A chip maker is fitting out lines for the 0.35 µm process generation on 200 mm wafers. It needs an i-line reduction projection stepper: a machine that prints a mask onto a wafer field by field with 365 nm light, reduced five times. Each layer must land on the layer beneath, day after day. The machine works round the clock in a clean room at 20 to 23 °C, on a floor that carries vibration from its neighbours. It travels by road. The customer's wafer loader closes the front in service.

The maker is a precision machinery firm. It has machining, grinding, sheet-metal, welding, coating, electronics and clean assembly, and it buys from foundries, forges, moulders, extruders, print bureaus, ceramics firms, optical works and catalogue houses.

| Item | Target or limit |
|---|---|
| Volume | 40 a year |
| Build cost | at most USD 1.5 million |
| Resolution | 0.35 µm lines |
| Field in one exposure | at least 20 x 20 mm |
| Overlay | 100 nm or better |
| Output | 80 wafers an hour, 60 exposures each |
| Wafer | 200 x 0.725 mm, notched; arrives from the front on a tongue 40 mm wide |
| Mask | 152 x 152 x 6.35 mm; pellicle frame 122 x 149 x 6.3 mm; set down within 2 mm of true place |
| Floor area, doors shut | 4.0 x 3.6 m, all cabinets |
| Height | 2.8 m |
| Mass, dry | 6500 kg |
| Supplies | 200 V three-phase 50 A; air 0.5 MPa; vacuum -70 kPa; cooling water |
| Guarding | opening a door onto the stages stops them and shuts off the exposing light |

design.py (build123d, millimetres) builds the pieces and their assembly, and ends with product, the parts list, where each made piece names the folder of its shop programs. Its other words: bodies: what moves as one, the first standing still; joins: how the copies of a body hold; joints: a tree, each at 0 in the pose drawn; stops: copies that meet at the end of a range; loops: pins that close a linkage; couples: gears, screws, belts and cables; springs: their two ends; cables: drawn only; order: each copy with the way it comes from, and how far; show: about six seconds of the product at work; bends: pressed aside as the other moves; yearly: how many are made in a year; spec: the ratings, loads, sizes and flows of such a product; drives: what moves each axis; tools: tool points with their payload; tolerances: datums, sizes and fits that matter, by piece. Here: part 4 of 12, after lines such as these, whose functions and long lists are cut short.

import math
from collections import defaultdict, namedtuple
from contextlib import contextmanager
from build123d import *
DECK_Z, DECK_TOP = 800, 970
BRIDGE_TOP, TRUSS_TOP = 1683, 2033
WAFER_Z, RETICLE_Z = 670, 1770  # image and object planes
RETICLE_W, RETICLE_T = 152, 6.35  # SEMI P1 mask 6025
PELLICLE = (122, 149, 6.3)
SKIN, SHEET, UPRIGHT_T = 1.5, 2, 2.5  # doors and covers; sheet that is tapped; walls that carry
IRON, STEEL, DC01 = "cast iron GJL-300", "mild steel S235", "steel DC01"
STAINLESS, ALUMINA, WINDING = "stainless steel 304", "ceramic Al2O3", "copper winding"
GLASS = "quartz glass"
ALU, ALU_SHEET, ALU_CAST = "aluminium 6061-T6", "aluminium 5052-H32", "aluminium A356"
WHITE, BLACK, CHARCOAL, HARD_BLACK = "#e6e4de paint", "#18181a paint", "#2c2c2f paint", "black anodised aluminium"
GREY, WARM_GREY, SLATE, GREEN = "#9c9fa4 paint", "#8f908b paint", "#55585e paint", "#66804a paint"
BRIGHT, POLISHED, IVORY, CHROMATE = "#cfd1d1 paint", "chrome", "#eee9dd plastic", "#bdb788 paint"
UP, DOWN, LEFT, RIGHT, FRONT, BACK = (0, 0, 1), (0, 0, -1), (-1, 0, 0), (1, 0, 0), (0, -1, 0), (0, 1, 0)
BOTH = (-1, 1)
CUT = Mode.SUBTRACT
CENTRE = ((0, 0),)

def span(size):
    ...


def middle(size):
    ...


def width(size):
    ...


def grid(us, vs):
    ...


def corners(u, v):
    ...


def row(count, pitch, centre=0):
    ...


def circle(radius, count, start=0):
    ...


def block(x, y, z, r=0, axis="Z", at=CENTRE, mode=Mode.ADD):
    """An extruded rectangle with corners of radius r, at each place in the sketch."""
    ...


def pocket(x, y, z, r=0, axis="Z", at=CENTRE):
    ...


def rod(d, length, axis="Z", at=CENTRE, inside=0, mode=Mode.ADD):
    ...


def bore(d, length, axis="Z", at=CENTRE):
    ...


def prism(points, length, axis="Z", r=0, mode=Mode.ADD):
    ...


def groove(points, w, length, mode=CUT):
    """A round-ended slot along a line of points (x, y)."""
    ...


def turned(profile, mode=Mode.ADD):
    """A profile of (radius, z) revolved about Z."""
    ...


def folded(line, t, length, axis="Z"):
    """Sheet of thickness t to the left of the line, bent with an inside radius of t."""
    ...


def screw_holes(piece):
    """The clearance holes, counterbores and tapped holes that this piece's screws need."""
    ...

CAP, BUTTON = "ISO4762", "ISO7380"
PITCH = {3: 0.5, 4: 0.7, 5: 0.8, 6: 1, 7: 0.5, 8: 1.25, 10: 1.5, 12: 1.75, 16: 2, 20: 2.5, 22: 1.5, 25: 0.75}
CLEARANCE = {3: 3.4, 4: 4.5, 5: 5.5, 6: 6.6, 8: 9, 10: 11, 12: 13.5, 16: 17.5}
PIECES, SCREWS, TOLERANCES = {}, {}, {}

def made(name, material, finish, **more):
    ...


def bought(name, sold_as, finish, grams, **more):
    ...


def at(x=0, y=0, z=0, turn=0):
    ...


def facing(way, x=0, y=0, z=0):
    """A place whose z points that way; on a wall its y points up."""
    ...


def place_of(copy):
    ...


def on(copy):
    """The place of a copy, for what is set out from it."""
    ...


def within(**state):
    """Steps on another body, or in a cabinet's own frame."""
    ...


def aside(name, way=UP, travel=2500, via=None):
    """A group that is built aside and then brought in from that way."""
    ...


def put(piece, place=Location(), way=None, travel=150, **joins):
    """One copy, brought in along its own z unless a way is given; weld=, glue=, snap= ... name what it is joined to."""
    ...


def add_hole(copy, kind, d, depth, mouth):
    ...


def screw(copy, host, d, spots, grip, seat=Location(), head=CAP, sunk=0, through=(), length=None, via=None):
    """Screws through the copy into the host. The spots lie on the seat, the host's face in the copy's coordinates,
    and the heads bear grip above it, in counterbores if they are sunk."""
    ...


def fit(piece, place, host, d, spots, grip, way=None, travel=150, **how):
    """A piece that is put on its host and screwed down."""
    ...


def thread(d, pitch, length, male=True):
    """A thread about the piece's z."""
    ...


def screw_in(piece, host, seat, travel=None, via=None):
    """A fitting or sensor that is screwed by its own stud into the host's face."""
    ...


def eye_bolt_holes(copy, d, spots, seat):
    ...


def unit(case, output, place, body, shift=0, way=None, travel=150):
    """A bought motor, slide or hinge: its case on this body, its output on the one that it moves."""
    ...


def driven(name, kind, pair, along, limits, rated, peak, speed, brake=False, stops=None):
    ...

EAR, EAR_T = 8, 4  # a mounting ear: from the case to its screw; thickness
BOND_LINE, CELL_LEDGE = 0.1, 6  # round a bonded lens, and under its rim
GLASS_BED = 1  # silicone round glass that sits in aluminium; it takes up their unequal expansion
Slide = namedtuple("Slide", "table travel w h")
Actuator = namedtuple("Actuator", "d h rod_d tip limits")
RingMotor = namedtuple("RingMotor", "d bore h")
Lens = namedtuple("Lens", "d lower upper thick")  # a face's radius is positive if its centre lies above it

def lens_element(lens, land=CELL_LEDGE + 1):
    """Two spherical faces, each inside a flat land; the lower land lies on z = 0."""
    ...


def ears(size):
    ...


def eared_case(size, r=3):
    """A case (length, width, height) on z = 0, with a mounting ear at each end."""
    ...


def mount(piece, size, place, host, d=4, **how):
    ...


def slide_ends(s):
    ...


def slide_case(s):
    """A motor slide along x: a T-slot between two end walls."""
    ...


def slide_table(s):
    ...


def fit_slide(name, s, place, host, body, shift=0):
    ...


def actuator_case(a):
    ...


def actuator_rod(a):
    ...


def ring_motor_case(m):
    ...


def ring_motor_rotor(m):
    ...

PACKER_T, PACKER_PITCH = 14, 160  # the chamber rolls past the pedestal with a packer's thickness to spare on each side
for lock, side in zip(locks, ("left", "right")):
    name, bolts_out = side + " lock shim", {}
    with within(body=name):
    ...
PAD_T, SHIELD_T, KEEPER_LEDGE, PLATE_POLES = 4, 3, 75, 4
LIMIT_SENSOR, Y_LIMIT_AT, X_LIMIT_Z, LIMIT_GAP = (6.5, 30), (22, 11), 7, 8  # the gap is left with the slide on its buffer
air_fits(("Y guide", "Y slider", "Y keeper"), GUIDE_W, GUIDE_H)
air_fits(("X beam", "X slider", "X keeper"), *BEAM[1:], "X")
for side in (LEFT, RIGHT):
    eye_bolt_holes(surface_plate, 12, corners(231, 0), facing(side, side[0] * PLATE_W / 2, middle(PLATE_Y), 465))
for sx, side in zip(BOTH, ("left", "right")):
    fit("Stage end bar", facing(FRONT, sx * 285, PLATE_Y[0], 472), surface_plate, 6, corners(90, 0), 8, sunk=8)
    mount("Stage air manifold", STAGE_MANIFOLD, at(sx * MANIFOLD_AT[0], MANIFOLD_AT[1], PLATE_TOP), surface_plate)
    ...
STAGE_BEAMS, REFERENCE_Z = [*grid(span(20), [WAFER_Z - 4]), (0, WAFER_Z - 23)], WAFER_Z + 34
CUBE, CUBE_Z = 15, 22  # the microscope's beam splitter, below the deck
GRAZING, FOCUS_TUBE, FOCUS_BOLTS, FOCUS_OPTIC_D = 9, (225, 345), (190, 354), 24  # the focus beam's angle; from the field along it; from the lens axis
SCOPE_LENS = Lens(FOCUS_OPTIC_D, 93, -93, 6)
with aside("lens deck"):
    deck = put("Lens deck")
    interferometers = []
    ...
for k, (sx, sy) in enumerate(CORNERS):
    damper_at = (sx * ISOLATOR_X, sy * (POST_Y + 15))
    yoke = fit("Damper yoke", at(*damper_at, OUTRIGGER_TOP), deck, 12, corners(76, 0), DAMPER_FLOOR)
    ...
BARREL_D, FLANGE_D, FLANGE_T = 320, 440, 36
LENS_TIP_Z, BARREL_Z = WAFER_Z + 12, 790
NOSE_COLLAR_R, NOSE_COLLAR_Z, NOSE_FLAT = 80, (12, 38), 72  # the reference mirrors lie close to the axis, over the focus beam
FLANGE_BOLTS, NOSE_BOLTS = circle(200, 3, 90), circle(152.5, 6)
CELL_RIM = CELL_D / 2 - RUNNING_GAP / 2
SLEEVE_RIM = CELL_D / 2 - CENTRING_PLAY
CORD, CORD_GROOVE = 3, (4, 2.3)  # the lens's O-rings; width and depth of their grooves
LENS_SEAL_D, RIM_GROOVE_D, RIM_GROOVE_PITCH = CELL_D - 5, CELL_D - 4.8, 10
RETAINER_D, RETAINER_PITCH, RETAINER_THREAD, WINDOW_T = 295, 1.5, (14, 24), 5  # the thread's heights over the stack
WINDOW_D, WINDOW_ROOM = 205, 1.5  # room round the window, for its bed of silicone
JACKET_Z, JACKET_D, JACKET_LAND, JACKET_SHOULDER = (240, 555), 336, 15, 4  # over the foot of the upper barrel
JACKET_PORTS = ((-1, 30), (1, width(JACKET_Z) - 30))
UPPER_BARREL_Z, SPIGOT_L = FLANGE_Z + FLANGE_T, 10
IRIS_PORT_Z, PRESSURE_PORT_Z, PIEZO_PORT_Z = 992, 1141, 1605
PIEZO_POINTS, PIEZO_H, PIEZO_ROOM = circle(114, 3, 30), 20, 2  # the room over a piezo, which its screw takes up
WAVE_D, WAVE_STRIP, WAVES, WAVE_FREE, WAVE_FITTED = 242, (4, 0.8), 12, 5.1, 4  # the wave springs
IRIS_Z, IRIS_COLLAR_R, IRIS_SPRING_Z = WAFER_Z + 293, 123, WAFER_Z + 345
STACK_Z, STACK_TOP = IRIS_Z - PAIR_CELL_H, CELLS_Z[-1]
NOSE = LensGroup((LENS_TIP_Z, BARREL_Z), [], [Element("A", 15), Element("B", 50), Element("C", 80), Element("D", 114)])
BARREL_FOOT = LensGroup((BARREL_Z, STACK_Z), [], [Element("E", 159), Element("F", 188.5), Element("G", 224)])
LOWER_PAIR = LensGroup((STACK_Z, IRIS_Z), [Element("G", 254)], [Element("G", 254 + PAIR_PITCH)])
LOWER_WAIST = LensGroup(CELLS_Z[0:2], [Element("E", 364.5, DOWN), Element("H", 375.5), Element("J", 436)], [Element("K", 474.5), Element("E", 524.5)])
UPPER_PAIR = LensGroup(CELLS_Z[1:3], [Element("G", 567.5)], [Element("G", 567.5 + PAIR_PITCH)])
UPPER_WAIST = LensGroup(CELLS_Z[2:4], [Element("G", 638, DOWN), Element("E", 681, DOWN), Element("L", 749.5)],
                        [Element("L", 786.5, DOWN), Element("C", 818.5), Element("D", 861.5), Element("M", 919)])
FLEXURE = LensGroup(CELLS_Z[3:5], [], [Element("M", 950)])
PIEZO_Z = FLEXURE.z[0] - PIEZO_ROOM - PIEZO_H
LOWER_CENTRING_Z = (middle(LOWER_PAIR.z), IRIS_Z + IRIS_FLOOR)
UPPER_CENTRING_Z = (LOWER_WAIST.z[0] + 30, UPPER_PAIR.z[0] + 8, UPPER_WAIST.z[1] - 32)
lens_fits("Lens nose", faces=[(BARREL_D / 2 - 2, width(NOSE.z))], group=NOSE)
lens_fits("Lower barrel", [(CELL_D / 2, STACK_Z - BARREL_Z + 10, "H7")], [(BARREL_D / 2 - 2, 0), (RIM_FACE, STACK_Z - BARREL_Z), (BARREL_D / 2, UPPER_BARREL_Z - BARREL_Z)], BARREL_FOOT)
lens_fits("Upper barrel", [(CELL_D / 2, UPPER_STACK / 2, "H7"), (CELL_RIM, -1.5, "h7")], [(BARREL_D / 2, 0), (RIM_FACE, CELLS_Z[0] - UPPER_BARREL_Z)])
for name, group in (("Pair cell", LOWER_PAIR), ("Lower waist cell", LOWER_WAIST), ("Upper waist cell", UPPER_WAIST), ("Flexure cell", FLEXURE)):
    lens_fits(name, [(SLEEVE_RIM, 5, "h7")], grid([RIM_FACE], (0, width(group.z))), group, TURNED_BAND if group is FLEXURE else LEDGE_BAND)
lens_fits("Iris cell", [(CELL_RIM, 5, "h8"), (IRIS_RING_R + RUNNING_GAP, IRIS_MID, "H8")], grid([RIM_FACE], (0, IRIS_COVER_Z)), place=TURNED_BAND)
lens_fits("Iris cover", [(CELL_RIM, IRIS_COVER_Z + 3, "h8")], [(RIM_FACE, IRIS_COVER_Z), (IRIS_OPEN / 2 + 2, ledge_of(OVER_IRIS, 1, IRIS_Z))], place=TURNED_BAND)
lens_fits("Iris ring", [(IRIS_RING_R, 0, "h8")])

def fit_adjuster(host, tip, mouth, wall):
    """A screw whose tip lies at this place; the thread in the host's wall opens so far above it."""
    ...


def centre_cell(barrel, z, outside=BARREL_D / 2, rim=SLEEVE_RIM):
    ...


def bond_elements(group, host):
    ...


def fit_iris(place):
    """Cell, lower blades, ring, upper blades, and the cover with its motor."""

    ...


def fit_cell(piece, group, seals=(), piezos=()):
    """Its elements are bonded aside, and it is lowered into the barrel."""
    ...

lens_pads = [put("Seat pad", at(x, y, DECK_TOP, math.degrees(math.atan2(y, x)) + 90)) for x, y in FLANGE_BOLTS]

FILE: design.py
with aside("projection lens"):
    lower_barrel = put("Lower barrel", at(z=BARREL_Z))
    eye_bolt_holes(lower_barrel, 12, circle(203, 3, 30), at(z=UPPER_BARREL_Z - BARREL_Z))
    put("Lens seal", at(z=BARREL_Z + CORD_GROOVE[1] / 2), DOWN)
    nose = fit("Lens nose", at(z=LENS_TIP_Z), lower_barrel, 6, NOSE_BOLTS, 12, way=DOWN, seat=facing(DOWN, z=BARREL_Z - LENS_TIP_Z))
    bond_elements(NOSE, nose)
    for way in (LEFT, BACK):
        put("Reference mirror", facing(way, NOSE_FLAT * way[0], NOSE_FLAT * way[1], REFERENCE_Z), glue=nose)
    bond_elements(BARREL_FOOT, lower_barrel)
    fit_cell("Pair cell", LOWER_PAIR)
    fit_iris(at(z=IRIS_Z))
    for z, rim in zip(LOWER_CENTRING_Z, (SLEEVE_RIM, CELL_RIM)):
        centre_cell(lower_barrel, z, rim=rim)
    put("Wave spring", at(z=IRIS_SPRING_Z))
    lead_throughs = [screw_in("Lead-through", lower_barrel, facing(RIGHT, BARREL_D / 2 - 1, 0, IRIS_PORT_Z - BARREL_Z), 100)]
    with aside("upper barrel", travel=100):
        upper_barrel = put("Upper barrel", at(z=UPPER_BARREL_Z))
        jacket = put("Lens jacket", on(upper_barrel) * at(z=JACKET_Z[0]), travel=450, weld=upper_barrel)
        put("Lens seal", on(upper_barrel) * at(z=-SPIGOT_L / 2), DOWN)
    screw(upper_barrel, lower_barrel, 8, circle(176, 6, 30), 16)
    eye_bolt_holes(upper_barrel, 8, circle(176, 3, 60), at(z=16))
    jacket_elbows = [screw_in("Tube elbow", jacket, facing((0, sy, 0), 0, sy * (JACKET_D / 2 - 1), z) * at(turn=-90 * sy)) for sy, z in JACKET_PORTS]
    lens_elbow = screw_in("Tube elbow", upper_barrel, facing(RIGHT, BARREL_D / 2 - 1, 0, PRESSURE_PORT_Z - UPPER_BARREL_Z) * at(turn=90))
    fit_cell("Lower waist cell", LOWER_WAIST, seals=row(2, 2 * RIM_GROOVE_PITCH, PRESSURE_PORT_Z))
    fit_cell("Pair cell", UPPER_PAIR)
    fit_cell("Upper waist cell", UPPER_WAIST, piezos=PIEZO_POINTS)
    lead_throughs.append(screw_in("Lead-through", upper_barrel, facing(RIGHT, BARREL_D / 2 - 1, 0, PIEZO_PORT_Z - UPPER_BARREL_Z), 40))
    flexure_cell = fit_cell("Flexure cell", FLEXURE)
    for z in UPPER_CENTRING_Z:
        centre_cell(upper_barrel, z, BARREL_D / 2 + JACKET_SHOULDER * (z < UPPER_BARREL_Z + JACKET_Z[0]))
    seat_t = width(FLEXURE.z) - WAVE_FITTED
    for x, y in PIEZO_POINTS:
        fit_adjuster(flexure_cell, at(x, y, PIEZO_Z + PIEZO_H), PIEZO_ROOM + seat_t, seat_t)
    put("Wave spring", on(flexure_cell) * at(z=seat_t))
    with aside("retainer", travel=100):
        retainer = put("Lens retainer", at(z=STACK_TOP))
        put("Lens seal", on(retainer) * at(z=3 + CORD_GROOVE[0] / 2), DOWN)
        put("Lens window", on(retainer) * at(z=RETAINER_THREAD[1] - WINDOW_T), glue=retainer)
for pad, point in zip(lens_pads, FLANGE_BOLTS):
    screw(lower_barrel, deck, 12, [point], PAD_T + FLANGE_T, at(z=DECK_TOP - BARREL_Z), through=[pad])


# ---------------------------------------------------------------- lens pressure unit and alignment boxes

PRESSURE_AT = (500, -330)
# The stroke moves 38 cm3 of the 1.4 l in bellows and pressure cell: 27 mbar either way
PRESSURE = Actuator(70, 276, 20, 305, (-8, 8))
PRESSURE_DRIVE = "self-locking lead screw actuator 200 N, 16 mm, 24 V, with encoder"
BELLOWS_D, BELLOWS_BORE, BELLOWS_L, BELLOWS_CAP_T = 90, 65, 100, 12
CAP_HUB_D, CAP_HUB_L = 36, 14
PRESSURE_H = PRESSURE.tip + BELLOWS_CAP_T + BELLOWS_L
PILLARS = corners(0, 62)
BENCH_T, BENCH_GRIP, BENCH_STEP_X, BENCH_Y = 20, 7, -92, -560
BENCH_Z = DECK_TOP + PACKER_T
BENCH_PADS, BENCH_PORTS = (-530, 435), ((-290, -470), (-45, -480))
BOX_H, BOX_D = 313, 250
LAMP_BOX_Y, LASER_BOX_Y = -675, -698
LAMP_BOX = [(-240, 0), (-240, 174), (-320, 198), (-367, BOX_H), (-598, BOX_H), (-598, 0)]
LASER_BOX = [(475, 0), (475, BOX_H), (-80, BOX_H), (-80, 0)]
ALIGNMENT_LAMP, LASER = (150, 170, 160), (400, 150, 80)


@bought("Pressure actuator case", PRESSURE_DRIVE, BLACK, 2600)
def make_pressure_actuator_case():
    # Works the bellows
    with BuildPart() as p:
        block(PRESSURE.d + 4 * EAR, 24, (0, EAR_T))
        actuator_case(PRESSURE)
        screw_holes("Pressure actuator case")
    return p.part


@bought("Pressure actuator rod", PRESSURE_DRIVE, "stainless steel", 500)
def make_pressure_actuator_rod():
    # Guided against turning
    with BuildPart() as p:
        actuator_rod(PRESSURE)
        screw_holes("Pressure actuator rod")
    return p.part


@made("Bellows cap", STAINLESS, "stainless steel")
def make_bellows_cap():
    # Welded on the moving end of the bellows; its hub takes the actuator's rod, so that no hole pierces it
    with BuildPart() as p:
        rod(BELLOWS_D + 4, (0, BELLOWS_CAP_T))
        rod(CAP_HUB_D, (-CAP_HUB_L, 0), inside=PRESSURE.rod_d)
        bore(CLEARANCE[4], (0, CAP_HUB_D / 2), "X", [(0, -CAP_HUB_L / 2)])
        screw_holes("Bellows cap")
    return p.part


@made("Pressure bellows", STAINLESS, "stainless steel")
def make_pressure_bellows():
    with BuildPart() as p:
        rod(BELLOWS_D, (0, BELLOWS_L), inside=BELLOWS_BORE)
    return p.part


@made("Bellows head", STAINLESS, "stainless steel")
def make_bellows_head():
    # Fixed end of the bellows, with the port to the lens.
    with BuildPart() as p:
        block(100, 150, (0, BELLOWS_CAP_T), r=10)
        bore(4, (0, BELLOWS_CAP_T))
        screw_holes("Bellows head")
    return p.part


@made("Bellows pillar", ALU, "#7d7b84 paint")
def make_bellows_pillar():
    # Carries the head.
    with BuildPart() as p:
        block(70, 20, (0, PRESSURE_H))
        pocket(40, 20, (12, PRESSURE_H + 10), 4, "Y", corners(35, 0))
        screw_holes("Bellows pillar")
    return p.part


@made("Packer", ALU, BLACK)
def make_packer():
    # Two leave room for the leads under the bench. Four, each skimmed to its gap, go between plinths and pedestal once the chamber stands in place.
    with BuildPart() as p:
        block(50, PACKER_PITCH + 40, (0, PACKER_T))
        screw_holes("Packer")
    return p.part


@made("Alignment bench", ALU, BLACK)
def make_alignment_bench():
    # Carries both alignment boxes on two pads.
    with BuildPart() as p:
        block((LAMP_BOX[-1][0], BENCH_STEP_X), (LAMP_BOX_Y, LAMP_BOX_Y + BOX_D), (0, BENCH_T))
        block((BENCH_STEP_X, LASER_BOX[0][0]), (LASER_BOX_Y, LASER_BOX_Y + BOX_D), (0, BENCH_T))
        fillet(p.edges().filter_by(Axis.Z).sort_by_distance((BENCH_STEP_X, LAMP_BOX_Y, 0))[0], 11)
        fillet(p.edges().filter_by(Axis.Z).sort_by_distance((BENCH_STEP_X, LASER_BOX_Y + BOX_D, 0))[0], 11)
        bore(30, (0, BENCH_T), at=BENCH_PORTS)
        screw_holes("Alignment bench")
    return p.part


@bought("Alignment lamp", "broadband LED fibre light source 24 V 10 W, finned", "aluminium", 1400)
def make_alignment_lamp():
    # Lights the alignment microscope
    with BuildPart() as p:
        eared_case(ALIGNMENT_LAMP)
        pocket(4, 130, (150, 160), at=grid(row(9, 14), [0]))
        screw_holes("Alignment lamp")
    return p.part


@bought("Laser head", "stabilised helium-neon laser 633 nm with three fibre outlets, 24 V 15 W", BRIGHT, 3400)
def make_laser_head():
    # Feeds the interferometers, and keeps its heat away from their beams
    with BuildPart() as p:
        eared_case(LASER)
        screw_holes("Laser head")
    return p.part


@made("Lamp box wrap", ALU_SHEET, CHARCOAL)
def make_lamp_box_wrap():
    # Sides and stepped top of the left box.
    with BuildPart() as p:
        folded(LAMP_BOX, SHEET, (0, BOX_D), "Y")
    return p.part


@made("Lamp box end", ALU_SHEET, CHARCOAL)
def make_lamp_box_end():
    # Front and back of the left box.
    with BuildPart() as p:
        box_end(LAMP_BOX)
        screw_holes("Lamp box end")
    return p.part


@bought("Box grip", "self-adhesive finger grip 14 x 44", "white plastic", 8, material="ABS")
def make_box_grip():
    # On the front of the left box.
    with BuildPart() as p:
        block(14, 44, (0, 12), r=4)
    return p.part


@made("Laser box wrap", ALU_SHEET, CHARCOAL)
def make_laser_box_wrap():
    # Sides and top of the right box.
    with BuildPart() as p:
        folded(LASER_BOX, SHEET, (0, BOX_D), "Y")
    return p.part


@made("Laser box end", ALU_SHEET, CHARCOAL)
def make_laser_box_end():
    # Front and back of the right box.
    with BuildPart() as p:
        box_end(LASER_BOX)
        screw_holes("Laser box end")
    return p.part


def box_end(outline):
    prism([(outline[0][0], -BENCH_T), *outline[1:-1], (outline[-1][0], -BENCH_T)], SHEET)


pressure_place = at(*PRESSURE_AT, DECK_TOP)
pressure_drive = unit("Pressure actuator case", "Pressure actuator rod", pressure_place, "lens pressure")
screw(pressure_drive[0], deck, 6, ears(PRESSURE), EAR_T)
driven("lens pressure", "slide", pressure_drive, UP, PRESSURE.limits, 200, 300, 2, brake=True)
pillars = [fit("Bellows pillar", pressure_place * at(u, v), deck, 6, corners(27, 0), 12) for u, v in PILLARS]
with aside("bellows"):
    with within(body="lens pressure"):
        bellows_cap = put("Bellows cap", pressure_place * at(z=PRESSURE.tip))
    bellows = put("Pressure bellows", on(bellows_cap) * at(z=BELLOWS_CAP_T))
    bellows_head = put("Bellows head", pressure_place * at(z=PRESSURE_H), weld=bellows)
    bellows_elbow = screw_in("Tube elbow", bellows_head, at(z=BELLOWS_CAP_T, turn=90))
with within(body="lens pressure"):
    screw(bellows_cap, pressure_drive[1], 4, CENTRE, (CAP_HUB_D - PRESSURE.rod_d) / 2, facing(RIGHT, PRESSURE.rod_d / 2, 0, -CAP_HUB_L / 2))
for pillar, point in zip(pillars, PILLARS):
    screw(bellows_head, pillar, 8, [point], BELLOWS_CAP_T)
bench_pads = [put("Packer", at(x, BENCH_Y, DECK_TOP)) for x in BENCH_PADS]
bench = put("Alignment bench", at(z=BENCH_Z))
for x, pad in zip(BENCH_PADS, bench_pads):
    screw(bench, deck, 12, grid([x], row(2, PACKER_PITCH, BENCH_Y)), PACKER_T + BENCH_GRIP, at(z=-PACKER_T), sunk=BENCH_T - BENCH_GRIP, through=[pad])
mount("Alignment lamp", ALIGNMENT_LAMP, at(-420, -550, BENCH_Z + BENCH_T), bench, 6)
mount("Laser head", LASER, at(185, -570, BENCH_Z + BENCH_T), bench, 6)
for name, outline, y in (("Lamp box", LAMP_BOX, LAMP_BOX_Y), ("Laser box", LASER_BOX, LASER_BOX_Y)):
    with aside(name.lower()):
        wrap = put(name + " wrap", at(0, y, BENCH_Z + BENCH_T))
        ends = [put(name + " end", on(wrap) * facing(FRONT, y=depth), way, weld=wrap) for depth, way in ((-SHEET / 2, FRONT), (BOX_D + SHEET / 2, BACK))]
    across = (outline[0][0], outline[-1][0])
    screw(ends[0], bench, 4, grid(row(3, width(across) / 2 - 30, middle(across)), [-BENCH_T / 2]), SHEET, at(z=-SHEET / 2), BUTTON)
    if outline is LAMP_BOX:
        put("Box grip", on(ends[0]) * at(-385, 122, SHEET / 2), glue=ends[0])

# ---------------------------------------------------------------- upper frame and reticle stage

BRIDGE_W, BRIDGE_D, BRIDGE_T, FOOT_T = 760, 520, 60, 30
SIDE_FRAME_X, SIDE_FRAME_T, SIDE_WEB_T = 675, 110, 16
TRUSS_Y, TRUSS_T, TRUSS_KNEE = -700, 12, 1760
TRUSS_SPARE_HOLES = [(347, 1965), (358, 1945), (400, 1945), (414, 1926)]  # for the reticle loader's brackets
TRUSS_X = SIDE_FRAME_X + SIDE_FRAME_T / 2
FRONT_BEAM_Y, FRONT_BEAM_T = (TRUSS_Y, -560), 25
AMPLIFIER_AT, BEAM_TONGUE = (0, -435), (165, -370)  # the tongue's half width and rear end
FORK_W, FORK_Z, FORK_WALL, FORK_D = 144, (1755, 1810), 16, 32
FORK_STEM_W, FORK_HEAD, FORK_EYES = 70, (196, 26), span(168)  # the post's width; its head; the two sensors in that
ARM_TIP, CASE_WALL = (-678, 1622), 16  # the lower corner of a side frame's arm; the walls of its box
HANGER_X, HANGER_DROP, TRAY_X, TRAY_Z, TRAY_T = (-570, -486), 23, (-482, -96), (1645, 1681), 3
SCREEN_Y, SCREEN_TOP = -670, 2020
FINE_SLIDE, FINE_SLIDE_OFFSET, RETICLE_PLATE_T = Slide(116, 4, 40, 18), 145, 10
RETICLE_TURN = RingMotor(240, 180, 14)
HOLDER_Z = BRIDGE_TOP + 2 * (FINE_SLIDE.h + RETICLE_PLATE_T) + RETICLE_TURN.h
ARM_SLIDE, ARM_HOME_Y = Slide(100, 400, 60, 30), -632
LIFT_STROKE = 14  # the pellicle's frame then passes 3.7 over the rests' cones and 4.7 over the nest's rim
ARM_LIFT = Actuator(40, 58, 22, RETICLE_Z + RETICLE_T + LIFT_STROKE - BRIDGE_TOP - ARM_SLIDE.h, (-LIFT_STROKE, 0))
VACUUM_X, HOLDER_FLAT, HOLDER_PORT = 68, 110, (30, 8)  # the reticle's margins; the holder's side face, and y and z of its port
MARK_X, SIGHT_D = 68, 8  # the reticle's two alignment marks, and the holes through which they are lit and seen
# The loader reaches in over the fork and the parked gripper, and leaves the reticle on six rests. Their cones gather it from 2 off
# to 0.1, at all four edges; the gripper's vacuum switch shows that it lies flat before the lift starts
REST_Y, REST_D, REST_CONE_D, REST_CONE, REST_OFFSET = -260, 16, 7.8, (2, 4), 80  # a cone narrows so much a side, over that height
REST_POINTS = [*corners(REST_OFFSET, 0), *corners(73, REST_OFFSET)]  # lift and pellicle pass between them
REST_SHELF = (200, (REST_Y - REST_OFFSET - 15, REST_Y), 30)  # width, from and to, thickness

NEST_W, NEST_H, NEST_LEAD = RETICLE_W + 0.8, 3, 1.5  # the lead-in slopes at 30 degrees over this height
GRIPPER_T, GRIPPER_REACH, GRIPPER_PORT = 6, -ARM_HOME_Y - ARM_SLIDE.travel, (0, 55)
GRIPPER_CHANNELS = [[GRIPPER_PORT, (0, GRIPPER_REACH - 110), (sx * VACUUM_X, GRIPPER_REACH - 72), (sx * VACUUM_X, GRIPPER_REACH + 42)] for sx in BOTH]
FINE_DRIVE = "crossed roller motor slide 30 N, 4 mm, 24 V, with encoder"
RETICLE_TURN_DRIVE = "piezo ring motor 2 N m on a crossed roller bearing, with encoder"
ARM_DRIVE = "linear motor slide 60 N, 400 mm, 48 V, with encoder"
ARM_LIFT_DRIVE = "self-locking guided lift actuator 80 N, 14 mm, 24 V, with encoder"
AMPLIFIER, JUNCTION_BOX, VALVE_BANK, ARM_VALVES = (270, 110, 105), (300, 160, 90), (120, 100, 60), (40, 70, 85)
ARM_VALVES_X, ARM_VALVES_Y = 125, -640
SENSOR_BOARD, BOARD_T, BOARD_AT, BOSS_TOP = (160, 233), 1.6, (-49, 1552), 20  # on four bosses of the side frame's web
BOARD_HOLES = corners(72, 108)


@made("Reticle bridge", ALU_CAST, BLACK)
def make_reticle_bridge():
    # A portal over the lens.
    high, wall = BRIDGE_TOP - DECK_TOP, 36
    with BuildPart() as p:
        block(BRIDGE_W, BRIDGE_D, (0, high))
        block(BRIDGE_W + 110, BRIDGE_D, (0, FOOT_T))
        pocket(BRIDGE_W - 2 * wall, BRIDGE_D, (-60, high - BRIDGE_T), 50, "Y")
        pocket(BRIDGE_W, 300, (120, high - 150), 60, "X")
        block(*REST_SHELF[:2], (high - REST_SHELF[2], high))
        bore(BARREL_D + 24, (0, high - 25))
        bore(WINDOW_D, (0, high))
        screw_holes("Reticle bridge")
    return p.part


@made("Side frame", ALU_CAST, BLACK)
def make_side_frame():
    # A ribbed wall whose box arm reaches forward to the truss.
    arm = [ARM_TIP, (TRUSS_Y, BRIDGE_TOP - FRONT_BEAM_T), (TRUSS_Y, TRUSS_KNEE), (SCREEN_Y, TRUSS_KNEE), (SCREEN_Y, SCREEN_TOP)]
    with BuildPart() as p:
        prism([(560, DECK_TOP), (-260, DECK_TOP), (-260, 1470), *arm, (-530, SCREEN_TOP), (-100, TRUSS_KNEE), (560, TRUSS_KNEE)], SIDE_FRAME_T, "X")
        for sx in BOTH:
            recess = (sx * SIDE_WEB_T / 2, sx * SIDE_FRAME_T)
            pocket(recess, 380, 355, 30, "X", grid(row(2, 398, 150), row(2, 375, middle((DECK_TOP, TRUSS_KNEE)))))
        prism([(-520, 1590), (-270, 1500), (-270, SCREEN_TOP + 40), (-520, SCREEN_TOP + 40)], SIDE_FRAME_T - 2 * CASE_WALL, "X", 25, CUT)
        rod(14, (0, BOSS_TOP), "X", [(BOARD_AT[0] + u, BOARD_AT[1] + v) for u, v in BOARD_HOLES])
        bore(200, SIDE_FRAME_T, "X", grid([349], (1177, 1552)))  # for slings
        screw_holes("Side frame")
    return p.part


@made("Front beam", ALU, BLACK)
def make_front_beam():
    # Lies between the arms of the side frames; its tongue carries the sensor amplifier.
    half, end = BEAM_TONGUE
    with BuildPart() as p:
        block(2 * SIDE_FRAME_X - SIDE_FRAME_T, FRONT_BEAM_Y, (-FRONT_BEAM_T, 0))
        block(2 * half, (TRUSS_Y, end), (-FRONT_BEAM_T, 0))
        fillet([p.edges().filter_by(Axis.Z).sort_by_distance((sx * half, FRONT_BEAM_Y[1], 0))[0] for sx in BOTH], 20)
        screw_holes("Front beam")
    return p.part


@made("Fork post", ALU, BLACK)
def make_fork_post():
    # Stands between the truss plates; two sensors in its head see the reticle loader dock.
    head_w, head_h = FORK_HEAD
    neck = FORK_Z[0] - head_h
    with BuildPart() as p:
        block(head_w, (neck, FORK_Z[0]), (0, FORK_D), r=3)
        block(FORK_STEM_W, (BRIDGE_TOP - FRONT_BEAM_T, neck), (0, FORK_D))
        fillet([p.edges().filter_by(Axis.Z).sort_by_distance((sx * FORK_STEM_W / 2, neck, 0))[0] for sx in BOTH], 9)
        bore(LIMIT_SENSOR[0] + BOND_LINE, (0, FORK_D), at=grid(FORK_EYES, [neck + head_h / 2]))
        screw_holes("Fork post")
    return p.part


@made("Loader fork", ALU, "#d9d3c2 paint")
def make_loader_fork():
    # Centres the nose of the reticle loader.
    with BuildPart() as p:
        block(FORK_W, FORK_Z, (0, FORK_D), r=3)
        pocket(FORK_W - 2 * FORK_WALL, (FORK_Z[0] + FORK_WALL, FORK_Z[1] + FORK_WALL), (0, FORK_D), r=9)
        screw_holes("Loader fork")
    return p.part


@made("Lead tray", ALU_SHEET, BRIGHT)
def make_lead_tray():
    # Runs under the left truss plate, and carries the leads of its sensors; a strap through the slot in its ear carries the lens's coolant hose.
    (low, high), front = TRAY_Z, (TRUSS_Y - TRAY_T, TRUSS_Y)
    with BuildPart() as p:
        folded([(TRUSS_Y + 96, low), (TRUSS_Y, low), (TRUSS_Y, high)], TRAY_T, TRAY_X, "X")
        block(HANGER_X, front, (low - HANGER_DROP, high), 4, "Y")
        block((middle(HANGER_X), TRAY_X[0]), front, (low + 2 * TRAY_T, high))
        pocket(44, front, 9, 4, "Y", [(middle(HANGER_X), low - HANGER_DROP + 13)])
        screw_holes("Lead tray")
    return p.part


@made("Reticle screen", ALU_SHEET, "#46444a paint")
def make_reticle_screen():
    # Windowed light screen behind each truss.
    with BuildPart() as p:
        block((400, 720), (TRUSS_KNEE + 4, SCREEN_TOP), SHEET, r=4)
        pocket(85, (TRUSS_KNEE + 24, 1935), SHEET, r=6, at=grid((465, 565), [0]))
        pocket((622, 700), (TRUSS_KNEE + 55, 1935), SHEET, r=6)
        screw_holes("Reticle screen")
    return p.part


@bought("Sensor amplifier", "sensor amplifier box 24 V 15 W", CHARCOAL, 1800)
def make_sensor_amplifier():
    # Hangs under the front beam.
    with BuildPart() as p:
        eared_case(AMPLIFIER)
        screw_holes("Sensor amplifier")
    return p.part


@bought("Junction box", "harness junction box with 24 multipole sockets", BLACK, 2500)
def make_junction_box():
    # The body's cables end here.
    with BuildPart() as p:
        eared_case(JUNCTION_BOX)
        rod(24, (90, 104), at=grid(row(6, 46), row(2, 70)))
        screw_holes("Junction box")
    return p.part


@bought("Valve bank", "solenoid valve manifold, 8 stations, 24 V, with filter regulator 0.5 MPa and pressure switch", "#6f7f9c plastic", 1500)
def make_valve_bank():
    # Cleans the air for slides and isolators, and switches air and vacuum.
    length, w, h = VALVE_BANK
    with BuildPart() as p:
        eared_case(VALVE_BANK)
        rod(9, (w / 2, w / 2 + 14), "Y", grid(row(8, 14), [35]))
        block((0, length / 2), (-w / 2 - 50, -w / 2), (2, h - 2), r=3)
        rod(48, (-w / 2 - 150, -w / 2 - 50), "Y", [(length / 4, h / 2)])
        screw_holes("Valve bank")
    return p.part


@made("Sensor board", "FR4", "#1f6b3a plastic")
def make_sensor_board():
    # Gathers the body's switches and temperature sensors, and switches its valves.
    with BuildPart() as p:
        block(*SENSOR_BOARD, (0, BOARD_T))
        screw_holes("Sensor board")
    return p.part


@bought("Fine slide case", FINE_DRIVE, BLACK, 250, material=ALU)
def make_fine_slide_case():
    # Two for each axis of the reticle stage
    with BuildPart() as p:
        slide_case(FINE_SLIDE)
        screw_holes("Fine slide case")
    return p.part


@bought("Fine slide table", FINE_DRIVE, "stainless steel", 150, material=ALU)
def make_fine_slide_table():
    # Carries a reticle plate
    with BuildPart() as p:
        slide_table(FINE_SLIDE)
        screw_holes("Fine slide table")
    return p.part


@made("Reticle plate", ALU, BLACK)
def make_reticle_plate():
    # The lower one moves in x and carries the upper one's slides; that moves in y and carries the ring motor
    side = 2 * FINE_SLIDE_OFFSET + FINE_SLIDE.w
    with BuildPart() as p:
        block(side, side, (0, RETICLE_PLATE_T), r=40)
        bore(RETICLE_TURN.bore, (0, RETICLE_PLATE_T))
        screw_holes("Reticle plate")
    return p.part


@bought("Reticle turn motor case", RETICLE_TURN_DRIVE, BLACK, 700)
def make_reticle_turn_motor_case():
    # Turns the holder
    with BuildPart() as p:
        ring_motor_case(RETICLE_TURN)
        screw_holes("Reticle turn motor case")
    return p.part


@bought("Reticle turn motor rotor", RETICLE_TURN_DRIVE, "stainless steel", 700)
def make_reticle_turn_motor_rotor():
    # Hollow for the light
    with BuildPart() as p:
        ring_motor_rotor(RETICLE_TURN)
        screw_holes("Reticle turn motor rotor")
    return p.part


@made("Reticle holder", ALU, SLATE)
def make_reticle_holder(lead=NEST_LEAD):
    # Nest for a SEMI P1 152 mm mask, with a window for its pellicle, two vacuum grooves that hold 58 N, and a sight hole under each mark
    seat = RETICLE_Z - HOLDER_Z
    top = seat + NEST_H
    with BuildPart() as p:
        rod(236, (0, top))
        pocket(20, 100, (0, top), at=corners(HOLDER_FLAT + 10, 0))
        pocket(NEST_W, NEST_W, (seat, top))
        if lead:
            with BuildSketch(Plane.XY.offset(top - lead)):
                Rectangle(NEST_W, NEST_W)
            extrude(amount=lead, taper=-30, mode=CUT)
        bore(8, (seat, top), at=corners(NEST_W / 2 - 1, NEST_W / 2 - 1))
        pocket(PELLICLE[0] + 2, NEST_W, (0, seat), r=4)
        bore(SIGHT_D, (0, seat), at=corners(MARK_X, 0))
        for side in BOTH:
            groove([(side * VACUUM_X, side * 10), (side * VACUUM_X, side * 65)], 7, (seat - 1, seat))
            bore(3, (HOLDER_PORT[1], seat), at=[(side * VACUUM_X, side * HOLDER_PORT[0])])
            bore(4, (side * (VACUUM_X - 3), side * HOLDER_FLAT), "X", [(side * HOLDER_PORT[0], HOLDER_PORT[1])])
        screw_holes("Reticle holder")
    return p.part


@bought("Reticle", "photomask 152 x 152 x 6.35, chrome on fused silica, with pellicle 122 x 149 x 6.3", "clear", 340, material=GLASS, prop=True)
def make_reticle():
    # Pattern side down, inside the pellicle's frame
    w, length, standoff = PELLICLE
    with BuildPart() as p:
        block(RETICLE_W, RETICLE_W, (0, RETICLE_T))
        block(w, length, (-standoff, 0), r=5)
        pocket(w - 4, length - 4, (-standoff, 0), r=3)
    return p.part


@made("Reticle rest", "PEEK", "#b8a888 plastic", threads=thread(8, PITCH[8], (-12, -3)))
def make_reticle_rest():
    # The reticle's edge slides down its cone onto its shoulder
    high, r, cone = RETICLE_Z - BRIDGE_TOP, REST_D / 2, REST_CONE_D / 2
    with BuildPart() as p:
        turned([(0, -12), (3, -12), (4, -11), (4, -3), (3, -3), (3, 0), (r, 0), (r, high), (cone, high), (cone - REST_CONE[0], high + REST_CONE[1]), (0, high + REST_CONE[1])])
    return p.part


@bought("Reticle slide case", ARM_DRIVE, "stainless steel", 2200, material=ALU)
def make_reticle_slide_case():
    # Runs from the truss to the bridge.
    with BuildPart() as p:
        slide_case(ARM_SLIDE)
        screw_holes("Reticle slide case")
    return p.part


@bought("Reticle slide table", ARM_DRIVE, BLACK, 400, material=ALU)
def make_reticle_slide_table():
    # Carries the lift.
    with BuildPart() as p:
        slide_table(ARM_SLIDE)
        screw_holes("Reticle slide table")
    return p.part


@bought("Reticle lift case", ARM_LIFT_DRIVE, "#b3a88f paint", 450)
def make_reticle_lift_case():
    with BuildPart() as p:
        block(ARM_LIFT.d + 4 * EAR, 24, (0, EAR_T))
        block(ARM_LIFT.d, 120, (14, ARM_LIFT.h), r=3)
        actuator_case(ARM_LIFT)
        screw_holes("Reticle lift case")
    return p.part


@bought("Reticle lift rod", ARM_LIFT_DRIVE, "stainless steel", 100)
def make_reticle_lift_rod():
    # Lowers the gripper on the reticle.
    with BuildPart() as p:
        actuator_rod(ARM_LIFT)
        screw_holes("Reticle lift rod")
    return p.part


@made("Reticle gripper", ALU, BRIGHT)
def make_reticle_gripper():
    # Takes the reticle by its upper margins: two vacuum grooves hold 45 N against its 3 N.
    reach = GRIPPER_REACH
    with BuildPart() as p:
        prism([(-25, -20), (25, -20), (25, reach - 120), (75, reach - 80), (75, reach + 60), (-75, reach + 60), (-75, reach - 80), (-25, reach - 120)], (0, GRIPPER_T), r=7)
        pocket(118, (reach - 66, reach + 80), (0, GRIPPER_T), r=8)
        for sx, channel in zip(BOTH, GRIPPER_CHANNELS):
            groove(channel, 4, (GRIPPER_T - 1, GRIPPER_T))
            groove(grid([sx * VACUUM_X], row(2, 80, reach)), 4, (0, 0.5))
        pocket(8, 8, (GRIPPER_T - 1, GRIPPER_T), r=3, at=[GRIPPER_PORT])
        bore(3, (0, GRIPPER_T), at=grid((-VACUUM_X, VACUUM_X), [reach + 36]))
        screw_holes("Reticle gripper")
    return p.part


@made("Gripper foil", STAINLESS, "stainless steel")
def make_gripper_foil():
    # Bonded on the gripper, it closes the vacuum channels
    with BuildPart() as p:
        for channel in GRIPPER_CHANNELS:
            groove(channel, 14, (0, 0.2), Mode.ADD)
    return p.part


@bought("Gripper valves", "vacuum valve and switch block 24 V", "#4a4448 plastic", 350)
def make_gripper_valves():
    # One each side of the reticle slide: three solenoids on a manifold.
    with BuildPart() as p:
        eared_case(ARM_VALVES)
        block(ARM_VALVES[0] - 6, (-47, -35), 18, 2, "Y", grid([0], row(3, 24, 46)))
        rod(8, (-52, -47), "Y", grid(span(16), row(3, 24, 46)))
        screw_holes("Gripper valves")
    return p.part


bridge = fit("Reticle bridge", at(z=DECK_TOP), deck, 12, corners(BRIDGE_W / 2 + 28, 200), FOOT_T, travel=800)
side_frames = [put("Side frame", at(sx * SIDE_FRAME_X)) for sx in BOTH]
for frame, side in grid(side_frames, BOTH):
    screw(frame, deck, 12, grid([side * 32], (-165, 470)), FOOT_T, at(z=DECK_TOP), via=(side * 60, 0, 0))
front_beam = put("Front beam", at(z=BRIDGE_TOP), FRONT)
for sx, frame in zip(BOTH, side_frames):
    screw(frame, front_beam, 12, grid((-sx * 590, -sx * 660), [BRIDGE_TOP - FRONT_BEAM_T / 2]), 60, facing((sx, 0, 0), -sx * SIDE_FRAME_T / 2), sunk=SIDE_FRAME_T - 60)
    mount("Junction box", JUNCTION_BOX, facing((sx, 0, 0), sx * (SIDE_FRAME_X + SIDE_WEB_T / 2), -49, 1177), frame, 6)
    screen = put("Reticle screen", facing((0, -sx, 0), y=SCREEN_Y - SHEET / 2), FRONT)
    screw(screen, frame, 4, grid([SIDE_FRAME_X], (sx * 1800, sx * 1980)), SHEET, facing((0, 0, sx), z=-sx * SHEET / 2), BUTTON)
mount("Sensor amplifier", AMPLIFIER, facing(DOWN, *AMPLIFIER_AT, BRIDGE_TOP - FRONT_BEAM_T), front_beam, 6)
mount("Valve bank", VALVE_BANK, facing(RIGHT, TRUSS_X, -580, 1930), side_frames[1])
fit("Sensor board", facing(RIGHT, SIDE_FRAME_X + BOSS_TOP, *BOARD_AT), side_frames[1], 3, BOARD_HOLES, BOARD_T, head=BUTTON)
host, carrying = bridge, "float"
for k, axis in enumerate(("reticle x", "reticle y")):
    level = at(z=BRIDGE_TOP + k * (FINE_SLIDE.h + RETICLE_PLATE_T), turn=90 * k)
    with within(body=carrying):
        slides = [fit_slide("Fine slide", FINE_SLIDE, level * at(y=side * FINE_SLIDE_OFFSET), host, axis) for side in BOTH]
        driven(axis, "slide", slides[0], RIGHT, span(FINE_SLIDE.travel), 60, 120, 10)
    with within(body=axis):
        host, carrying = put("Reticle plate", level * at(z=FINE_SLIDE.h)), axis
        for side, slide in zip(BOTH, slides):
            screw(host, slide[1], 4, grid((-40, 40), [side * FINE_SLIDE_OFFSET]), RETICLE_PLATE_T)
with within(body="reticle y"):
    reticle_turn = unit("Reticle turn motor case", "Reticle turn motor rotor", at(z=HOLDER_Z - RETICLE_TURN.h, turn=45), "reticle turn")
    screw(reticle_turn[0], host, 4, ears(RETICLE_TURN), EAR_T)
    driven("reticle turn", "hinge", reticle_turn, UP, (-1.5, 1.5), 2, 4, 5)
with within(body="reticle turn"):
    holder = fit("Reticle holder", at(z=HOLDER_Z), reticle_turn[1], 4, circle(98, 4), 10, sunk=10)
    holder_elbows = [screw_in("Tube elbow", holder, facing((sx, 0, 0), sx * HOLDER_FLAT, sx * HOLDER_PORT[0], HOLDER_PORT[1]) * at(turn=-90 * sx)) for sx in BOTH]
    put("Reticle", at(z=RETICLE_Z), rests=holder)
for x, y in REST_POINTS:
    add_hole(bridge, "tap", 8, 15, place_of(put("Reticle rest", at(x, REST_Y + y, BRIDGE_TOP), travel=14)))
TOLERANCES["Reticle bridge"] = {"general": "ISO 2768-mK", "features": [{"at": [x, REST_Y + y, BRIDGE_TOP - DECK_TOP - 6], "position": 0.1} for x, y in REST_POINTS]}
arm_slide = unit("Reticle slide case", "Reticle slide table", at(0, ARM_HOME_Y + ARM_SLIDE.travel / 2, BRIDGE_TOP, 90), "reticle arm", -ARM_SLIDE.travel / 2)
for host, end in zip((front_beam, bridge), slide_ends(ARM_SLIDE)):
    screw(arm_slide[0], host, 4, [end], EAR_T, sunk=ARM_SLIDE.h - 1 - EAR_T)
driven("reticle arm", "slide", arm_slide, RIGHT, (0, ARM_SLIDE.travel), 60, 150, 300)
with within(body="reticle arm"):
    arm_lift = unit("Reticle lift case", "Reticle lift rod", on(arm_slide[1]) * at(z=ARM_SLIDE.h), "reticle lift")
    screw(arm_lift[0], arm_slide[1], 4, ears(ARM_LIFT), EAR_T)
    driven("reticle lift", "slide", arm_lift, UP, ARM_LIFT.limits, 80, 120, 20, brake=True)
with within(body="reticle lift"):
    with aside("gripper", travel=150):
        gripper = put("Reticle gripper", on(arm_lift[1]) * at(z=ARM_LIFT.tip, turn=-90))
        put("Gripper foil", on(gripper) * at(z=GRIPPER_T), glue=gripper)
        gripper_elbow = screw_in("Tube elbow", gripper, facing(DOWN, *GRIPPER_PORT) * at(turn=90))
    screw(gripper, arm_lift[1], 4, corners(0, 6), GRIPPER_T)
valve_elbows = []
for sx in BOTH:
    valves = mount("Gripper valves", ARM_VALVES, at(sx * ARM_VALVES_X, ARM_VALVES_Y, BRIDGE_TOP), front_beam)
    valve_elbows.append([screw_in("Tube elbow", valves, at(sx * x, y, ARM_VALVES[2])) for x, y in ((-9, -22), (9, 14))])
beam_face, beam_z = facing(FRONT, y=TRUSS_Y), BRIDGE_TOP - FRONT_BEAM_T / 2
fork_post = fit("Fork post", beam_face, front_beam, 6, grid(row(2, 44), [beam_z]), 16, sunk=FORK_D - 16)
fork_sensors = [put("Limit sensor", beam_face * at(x, FORK_Z[0] - FORK_HEAD[1] / 2, FORK_D + 1), travel=40, glue=fork_post) for x in FORK_EYES]
fit("Loader fork", beam_face, fork_post, 5, corners(30, 0), FORK_WALL - 6, UP, seat=Plane((0, FORK_Z[0], FORK_D / 2), RIGHT, BACK).location, sunk=6)
fit("Lead tray", at(), front_beam, 6, grid([*row(2, 50, middle(HANGER_X)), TRAY_X[1] - 40], [beam_z]), TRAY_T, FRONT, seat=beam_face)


# ---------------------------------------------------------------- illuminator and front truss

TOWER_Y, TOWER_W, WALL_T = 480, 340, 12  # the light rises at TOWER_Y
TOWER_FRONT, TOWER_BACK = TOWER_Y - TOWER_W / 2, TOWER_Y + TOWER_W / 2
ARM_Z, ARM_FRONT = (1850, 2170), -150
INLET_Z, RELAY_Z = 1350, 2040  # heights of the two level runs of the light
FLY_EYE_Z, FIELD_LENS_Z, BLIND_Z = 1480, 1727, 1890
SHUTTER_Y, RELAY_Y = 602, 345
# A pair of relay lenses lays the light of all the fly-eye's rods on the blinds; a second pair and the condenser image these on the reticle, twice as large
INPUT_LENS, RELAY_LENS, CONDENSER_LENS = Lens(70, 1000, -38, 55), Lens(170, 323, -323, 27.1), Lens(200, -916, -185, 30.4)
LENS_PLATE_T, PAIR_SEAT, FOLD_MIRROR, MIRROR_SEAT = 30, 5, (200, 250, 15), 4  # the seats' depths
TOWER_FOOT_T = 25
TOWER_PORTS = ((545, 1420), (400, 1800), (610, 1935))  # for leads
TIE_W, TIE_Z, TIE_D = 290, (1925, TRUSS_TOP), 40
SERVO_W, SERVO_L, SERVO_HUB, WHEEL_OFFSET = 42, 50, 22, 65
SERVO_DRIVE = "AC servo motor 50 W, 0.16 N m, with encoder and hub"
BLIND_SLIDE, BLIND_RANGE, BLIND_SLIDE_X, BLIND_OPEN, BLIND_STEP = Slide(40, 36, 36, 14), (-27, 9), 105, 27.5, 2  # drawn for the full field; wide open they light the marks
BLIND_DRIVE = "miniature linear motor slide 8 N, 36 mm, 24 V, with encoder"
FLY_EYE_RODS, FLY_EYE_ROD, DOSE_SENSOR = 5, (10, 37.3, 12), (140, 130, 50)  # a rod's width, length and end radius
SCOPE, SCOPE_AXIS_Z, SCOPE_REACH = (60, 40, 46), 30, 70
PREALIGNER_AT, CODE_READER_AT = (320, 1905), (-305, 1840)
DOCKING_PLATE, DOCKING_AT = (110, 82, 20), (350, 1733)
DUST_BODY, DUST_HEAD = ((TRUSS_Y + 2, -550), (1830, TIE_Z[0]), 24), (128, 84, 22)  # the loader passes under them
DUST_HEAD_AT = (middle(DUST_BODY[0]) + 8, middle(DUST_BODY[1]))
VACUUM_MANIFOLD, VACUUM_MANIFOLD_Y = (TOWER_W + WALL_T - 2 * EAR, 40, 34), -600


@made("Illuminator wall", ALU, BLACK)
def make_illuminator_wall():
    # Side of the tower, its arm and the nose that rests in the truss.
    nose = [(ARM_FRONT, ARM_Z[1]), (-330, TIE_Z[1]), (TRUSS_Y, TIE_Z[1]), (TRUSS_Y, TIE_Z[0])]
    skirt = [(-640, TIE_Z[0]), (-590, BRIDGE_TOP + 20), (-270, BRIDGE_TOP + 20), (ARM_FRONT, ARM_Z[0])]
    with BuildPart() as p:
        prism([(TOWER_FRONT, DECK_TOP), (TOWER_BACK, DECK_TOP), (TOWER_BACK, ARM_Z[1]), *nose, *skirt, (TOWER_FRONT, ARM_Z[0])], WALL_T, "X")
        bore(24, WALL_T, "X", TOWER_PORTS)
        screw_holes("Illuminator wall")
    return p.part


@made("Tower foot", ALU, BLACK)
def make_tower_foot():
    # Bolts the tower to the deck
    with BuildPart() as p:
        block(TOWER_W, TOWER_W, (0, TOWER_FOOT_T))
        bore(200, (0, TOWER_FOOT_T))
        screw_holes("Tower foot")
    return p.part


def shelf(depth, lens=None, t=WALL_T):
    """A plate between the illuminator's walls, with a seat for that lens."""
    block(TOWER_W, depth, (0, t))
    if lens:
        bore(lens.d - 2 * CELL_LEDGE, (0, t))
        bore(lens.d + 2 * GLASS_BED, (WALL_T / 2, t))


@made("Shutter bulkhead", ALU, BLACK)
def make_shutter_bulkhead():
    # Carries shutter motor and input lens
    with BuildPart() as p:
        shelf(200, INPUT_LENS, LENS_PLATE_T)
        pocket(SERVO_W + 8, SERVO_W + 8, (WALL_T, LENS_PLATE_T), r=7, at=[(WHEEL_OFFSET, 0)])
        bore(26, (0, WALL_T), at=[(WHEEL_OFFSET, 0)])
        screw_holes("Shutter bulkhead")
    return p.part


@made("Fly-eye shelf", ALU, BLACK)
def make_fly_eye_shelf():
    # Carries the turret motor; the bundle of rods is bonded in its window
    window = FLY_EYE_RODS * FLY_EYE_ROD[0] + 2 * BOND_LINE
    with BuildPart() as p:
        shelf(TOWER_W)
        pocket(window, window, (0, WALL_T))
        bore(9, (0, WALL_T), at=corners(window / 2 - 3, window / 2 - 3))
        bore(26, (0, WALL_T), at=[(WHEEL_OFFSET, 0)])
        screw_holes("Fly-eye shelf")
    return p.part


@made("Blind shelf", ALU, BLACK)
def make_blind_shelf():
    # Lies in an image of the reticle; one pair of blinds is sunk, to pass under the other
    with BuildPart() as p:
        shelf(TOWER_W)
        pocket(110, BLIND_SLIDE.w + 10, (WALL_T - BLIND_STEP, WALL_T), r=7, at=corners(BLIND_SLIDE_X, 0))
        pocket(86, 86, (0, WALL_T), r=7)
        screw_holes("Blind shelf")
    return p.part


@made("Relay bulkhead", ALU, BLACK)
def make_relay_bulkhead():
    # Carries a relay lens in each face
    with BuildPart() as p:
        shelf(220, t=LENS_PLATE_T)
        bore(RELAY_LENS.d - 2 * CELL_LEDGE, (0, LENS_PLATE_T))
        for z in (0, LENS_PLATE_T - PAIR_SEAT):
            bore(RELAY_LENS.d + 2 * GLASS_BED, (z, z + PAIR_SEAT))
        screw_holes("Relay bulkhead")
    return p.part


@made("Condenser shelf", ALU, BLACK)
def make_condenser_shelf():
    # Carries the condenser and both reticle microscopes
    with BuildPart() as p:
        shelf(-2 * ARM_FRONT, CONDENSER_LENS)
        screw_holes("Condenser shelf")
    return p.part


@made("Mirror seat", ALU, BLACK)
def make_mirror_seat():
    # Stands at 45 degrees under its mirror; the upper two mirrors look down through its window
    w, length, _ = FOLD_MIRROR
    with BuildPart() as p:
        shelf(length + 20)
        pocket(w - 20, length - 20, (0, WALL_T), r=20)
        pocket(w + 2 * GLASS_BED, length + 2 * GLASS_BED, (WALL_T - MIRROR_SEAT, WALL_T), r=8 + GLASS_BED)
        screw_holes("Mirror seat")
    return p.part


@bought("Fold mirror", "dielectric cold mirror 365 nm, 200 x 250 x 15, fused silica", POLISHED, 1650, material=GLASS)
def make_fold_mirror():
    # Four of them fold the ultraviolet; the first lets the lamp's heat through
    with BuildPart() as p:
        block(*FOLD_MIRROR[:2], (-FOLD_MIRROR[2], 0), r=8)
    return p.part


@bought("Input lens", "fused silica collimating lens 70 x 55, 78 mm focal length, with a narrow band coat for 365 nm", "clear", 400, material=GLASS)
def make_input_lens():
    # Behind the reflector's second focus; its coat passes the i-line only
    with BuildPart() as p:
        lens_element(INPUT_LENS)
    return p.part


@bought("Relay lens", "fused silica relay lens 170 mm, 345 mm focal length", "clear", 800, material=GLASS)
def make_relay_lens():
    # Two of them light the blinds, and two image them
    with BuildPart() as p:
        lens_element(RELAY_LENS)
    return p.part


@bought("Condenser lens", "fused silica condenser lens 200 mm, 482 mm focal length", "clear", 1370, material=GLASS)
def make_condenser_lens():
    # Lights the reticle evenly
    with BuildPart() as p:
        lens_element(CONDENSER_LENS)
    return p.part


@bought("Fly-eye lens", "fused silica fly-eye lens, 5 x 5 rods 10 x 10 x 37.3", "clear", 200, material=GLASS)
def make_fly_eye_lens():
    # Each rod lights the whole reticle, so that the light evens out
    side, length, radius = FLY_EYE_ROD
    with BuildPart() as lenslet:
        rod(2 * radius, (radius, length - radius))
        with Locations((0, 0, radius), (0, 0, length - radius)):
            Sphere(radius)
        block(side, side, 4 * length, mode=Mode.INTERSECT)
    with BuildPart() as p:
        with GridLocations(side, side, FLY_EYE_RODS, FLY_EYE_RODS):
            add(lenslet.part)
    return p.part


@bought("Dose sensor", "beam sampler with 365 nm photodiode, 15 V", "aluminium", 350)
def make_dose_sensor():
    # Totals the dose
    with BuildPart() as p:
        eared_case(DOSE_SENSOR)
        bore(118, (0, DOSE_SENSOR[2]))
        screw_holes("Dose sensor")
    return p.part


@made("Reticle scope body", ALU, BLACK)
def make_reticle_scope_body():
    # Its arm holds a prism over a mark; the exposing light falls through both, and returns from the fiducial plate through the lens
    (w, d, h), tip, axis = SCOPE, SCOPE_REACH + CUBE / 2, [(0, SCOPE_AXIS_Z)]
    with BuildPart() as p:
        block(w, d, (0, h))
        prism([(-w / 2, d / 2), (w / 2, d / 2), (CUBE / 2, tip), (-CUBE / 2, tip)], (0, SCOPE_AXIS_Z - CUBE / 2))
        bore(FOCUS_OPTIC_D + BOND_LINE, (-d / 2, d / 2 - 5), "Y", axis)
        bore(FOCUS_OPTIC_D - 4, (0, d / 2 - 4), "Y", axis)
        bore(CUBE - 2, d, "Y", axis)
        bore(SIGHT_D, (0, h), at=[(0, SCOPE_REACH)])
        screw_holes("Reticle scope body")
    return p.part


@bought("Scope lens", "achromat 24 x 6, 100 mm focal length", "clear", 8, material=GLASS)
def make_scope_lens():
    # The reticle's mark lies in its focus
    with BuildPart() as p:
        lens_element(SCOPE_LENS, land=3)
    return p.part


@bought("Servo motor case", SERVO_DRIVE, "black plastic", 380, material=ALU)
def make_servo_motor_case():
    # For shutter and turret
    with BuildPart() as p:
        block(SERVO_W, SERVO_W, (0, SERVO_L), r=3)
        bore(8.1, (0, 30))
        bore(14, (20, 30))
        screw_holes("Servo motor case")
    return p.part


@bought("Servo motor shaft", SERVO_DRIVE, "stainless steel", 70, material=STEEL)
def make_servo_motor_shaft():
    # With a keyed hub
    with BuildPart() as p:
        turned([(0, -SERVO_HUB), (12, -SERVO_HUB), (12, -10), (4, -10), (4, 20.05), (6.9, 20.05), (6.9, 29.95), (0, 29.95)])
        screw_holes("Servo motor shaft")
    return p.part


@made("Shutter wheel", ALU_SHEET, "aluminium")
def make_shutter_wheel():
    # Four round windows; an eighth of a turn opens or shuts
    with BuildPart() as p:
        rod(190, (0, SKIN))
        bore(46, (0, SKIN), at=circle(WHEEL_OFFSET, 4))
        screw_holes("Shutter wheel")
    return p.part


@made("Aperture turret", STAINLESS, "blackened steel")
def make_aperture_turret():
    # Five round stops and a quadrupole
    stops = circle(WHEEL_OFFSET, 6, 180)
    with BuildPart() as p:
        rod(196, (0, SKIN))
        for d, centre in zip((52, 46, 40, 32, 24), stops):
            bore(d, (0, SKIN), at=[centre])
        bore(14, (0, SKIN), at=[(stops[-1][0] + u, stops[-1][1] + v) for u, v in circle(18, 4, 45)])
        screw_holes("Aperture turret")
    return p.part

@bought("Blind slide case", BLIND_DRIVE, "stainless steel", 110, material=ALU)
def make_blind_slide_case():
    # One for each blind
    with BuildPart() as p:
        slide_case(BLIND_SLIDE)
        screw_holes("Blind slide case")
    return p.part


@bought("Blind slide table", BLIND_DRIVE, BLACK, 35, material=ALU)
def make_blind_slide_table():
    # Carries a blind
    with BuildPart() as p:
        slide_table(BLIND_SLIDE)
        screw_holes("Blind slide table")
    return p.part


@made("Masking blind", STAINLESS, "blackened steel")
def make_masking_blind():
    # Crops one side of the field
    with BuildPart() as p:
        prism([(BLIND_OPEN, -44), (72, -44), (92, -12), (134, -12), (134, 12), (92, 12), (72, 44), (BLIND_OPEN, 44)], (0, 1))
        screw_holes("Masking blind")
    return p.part
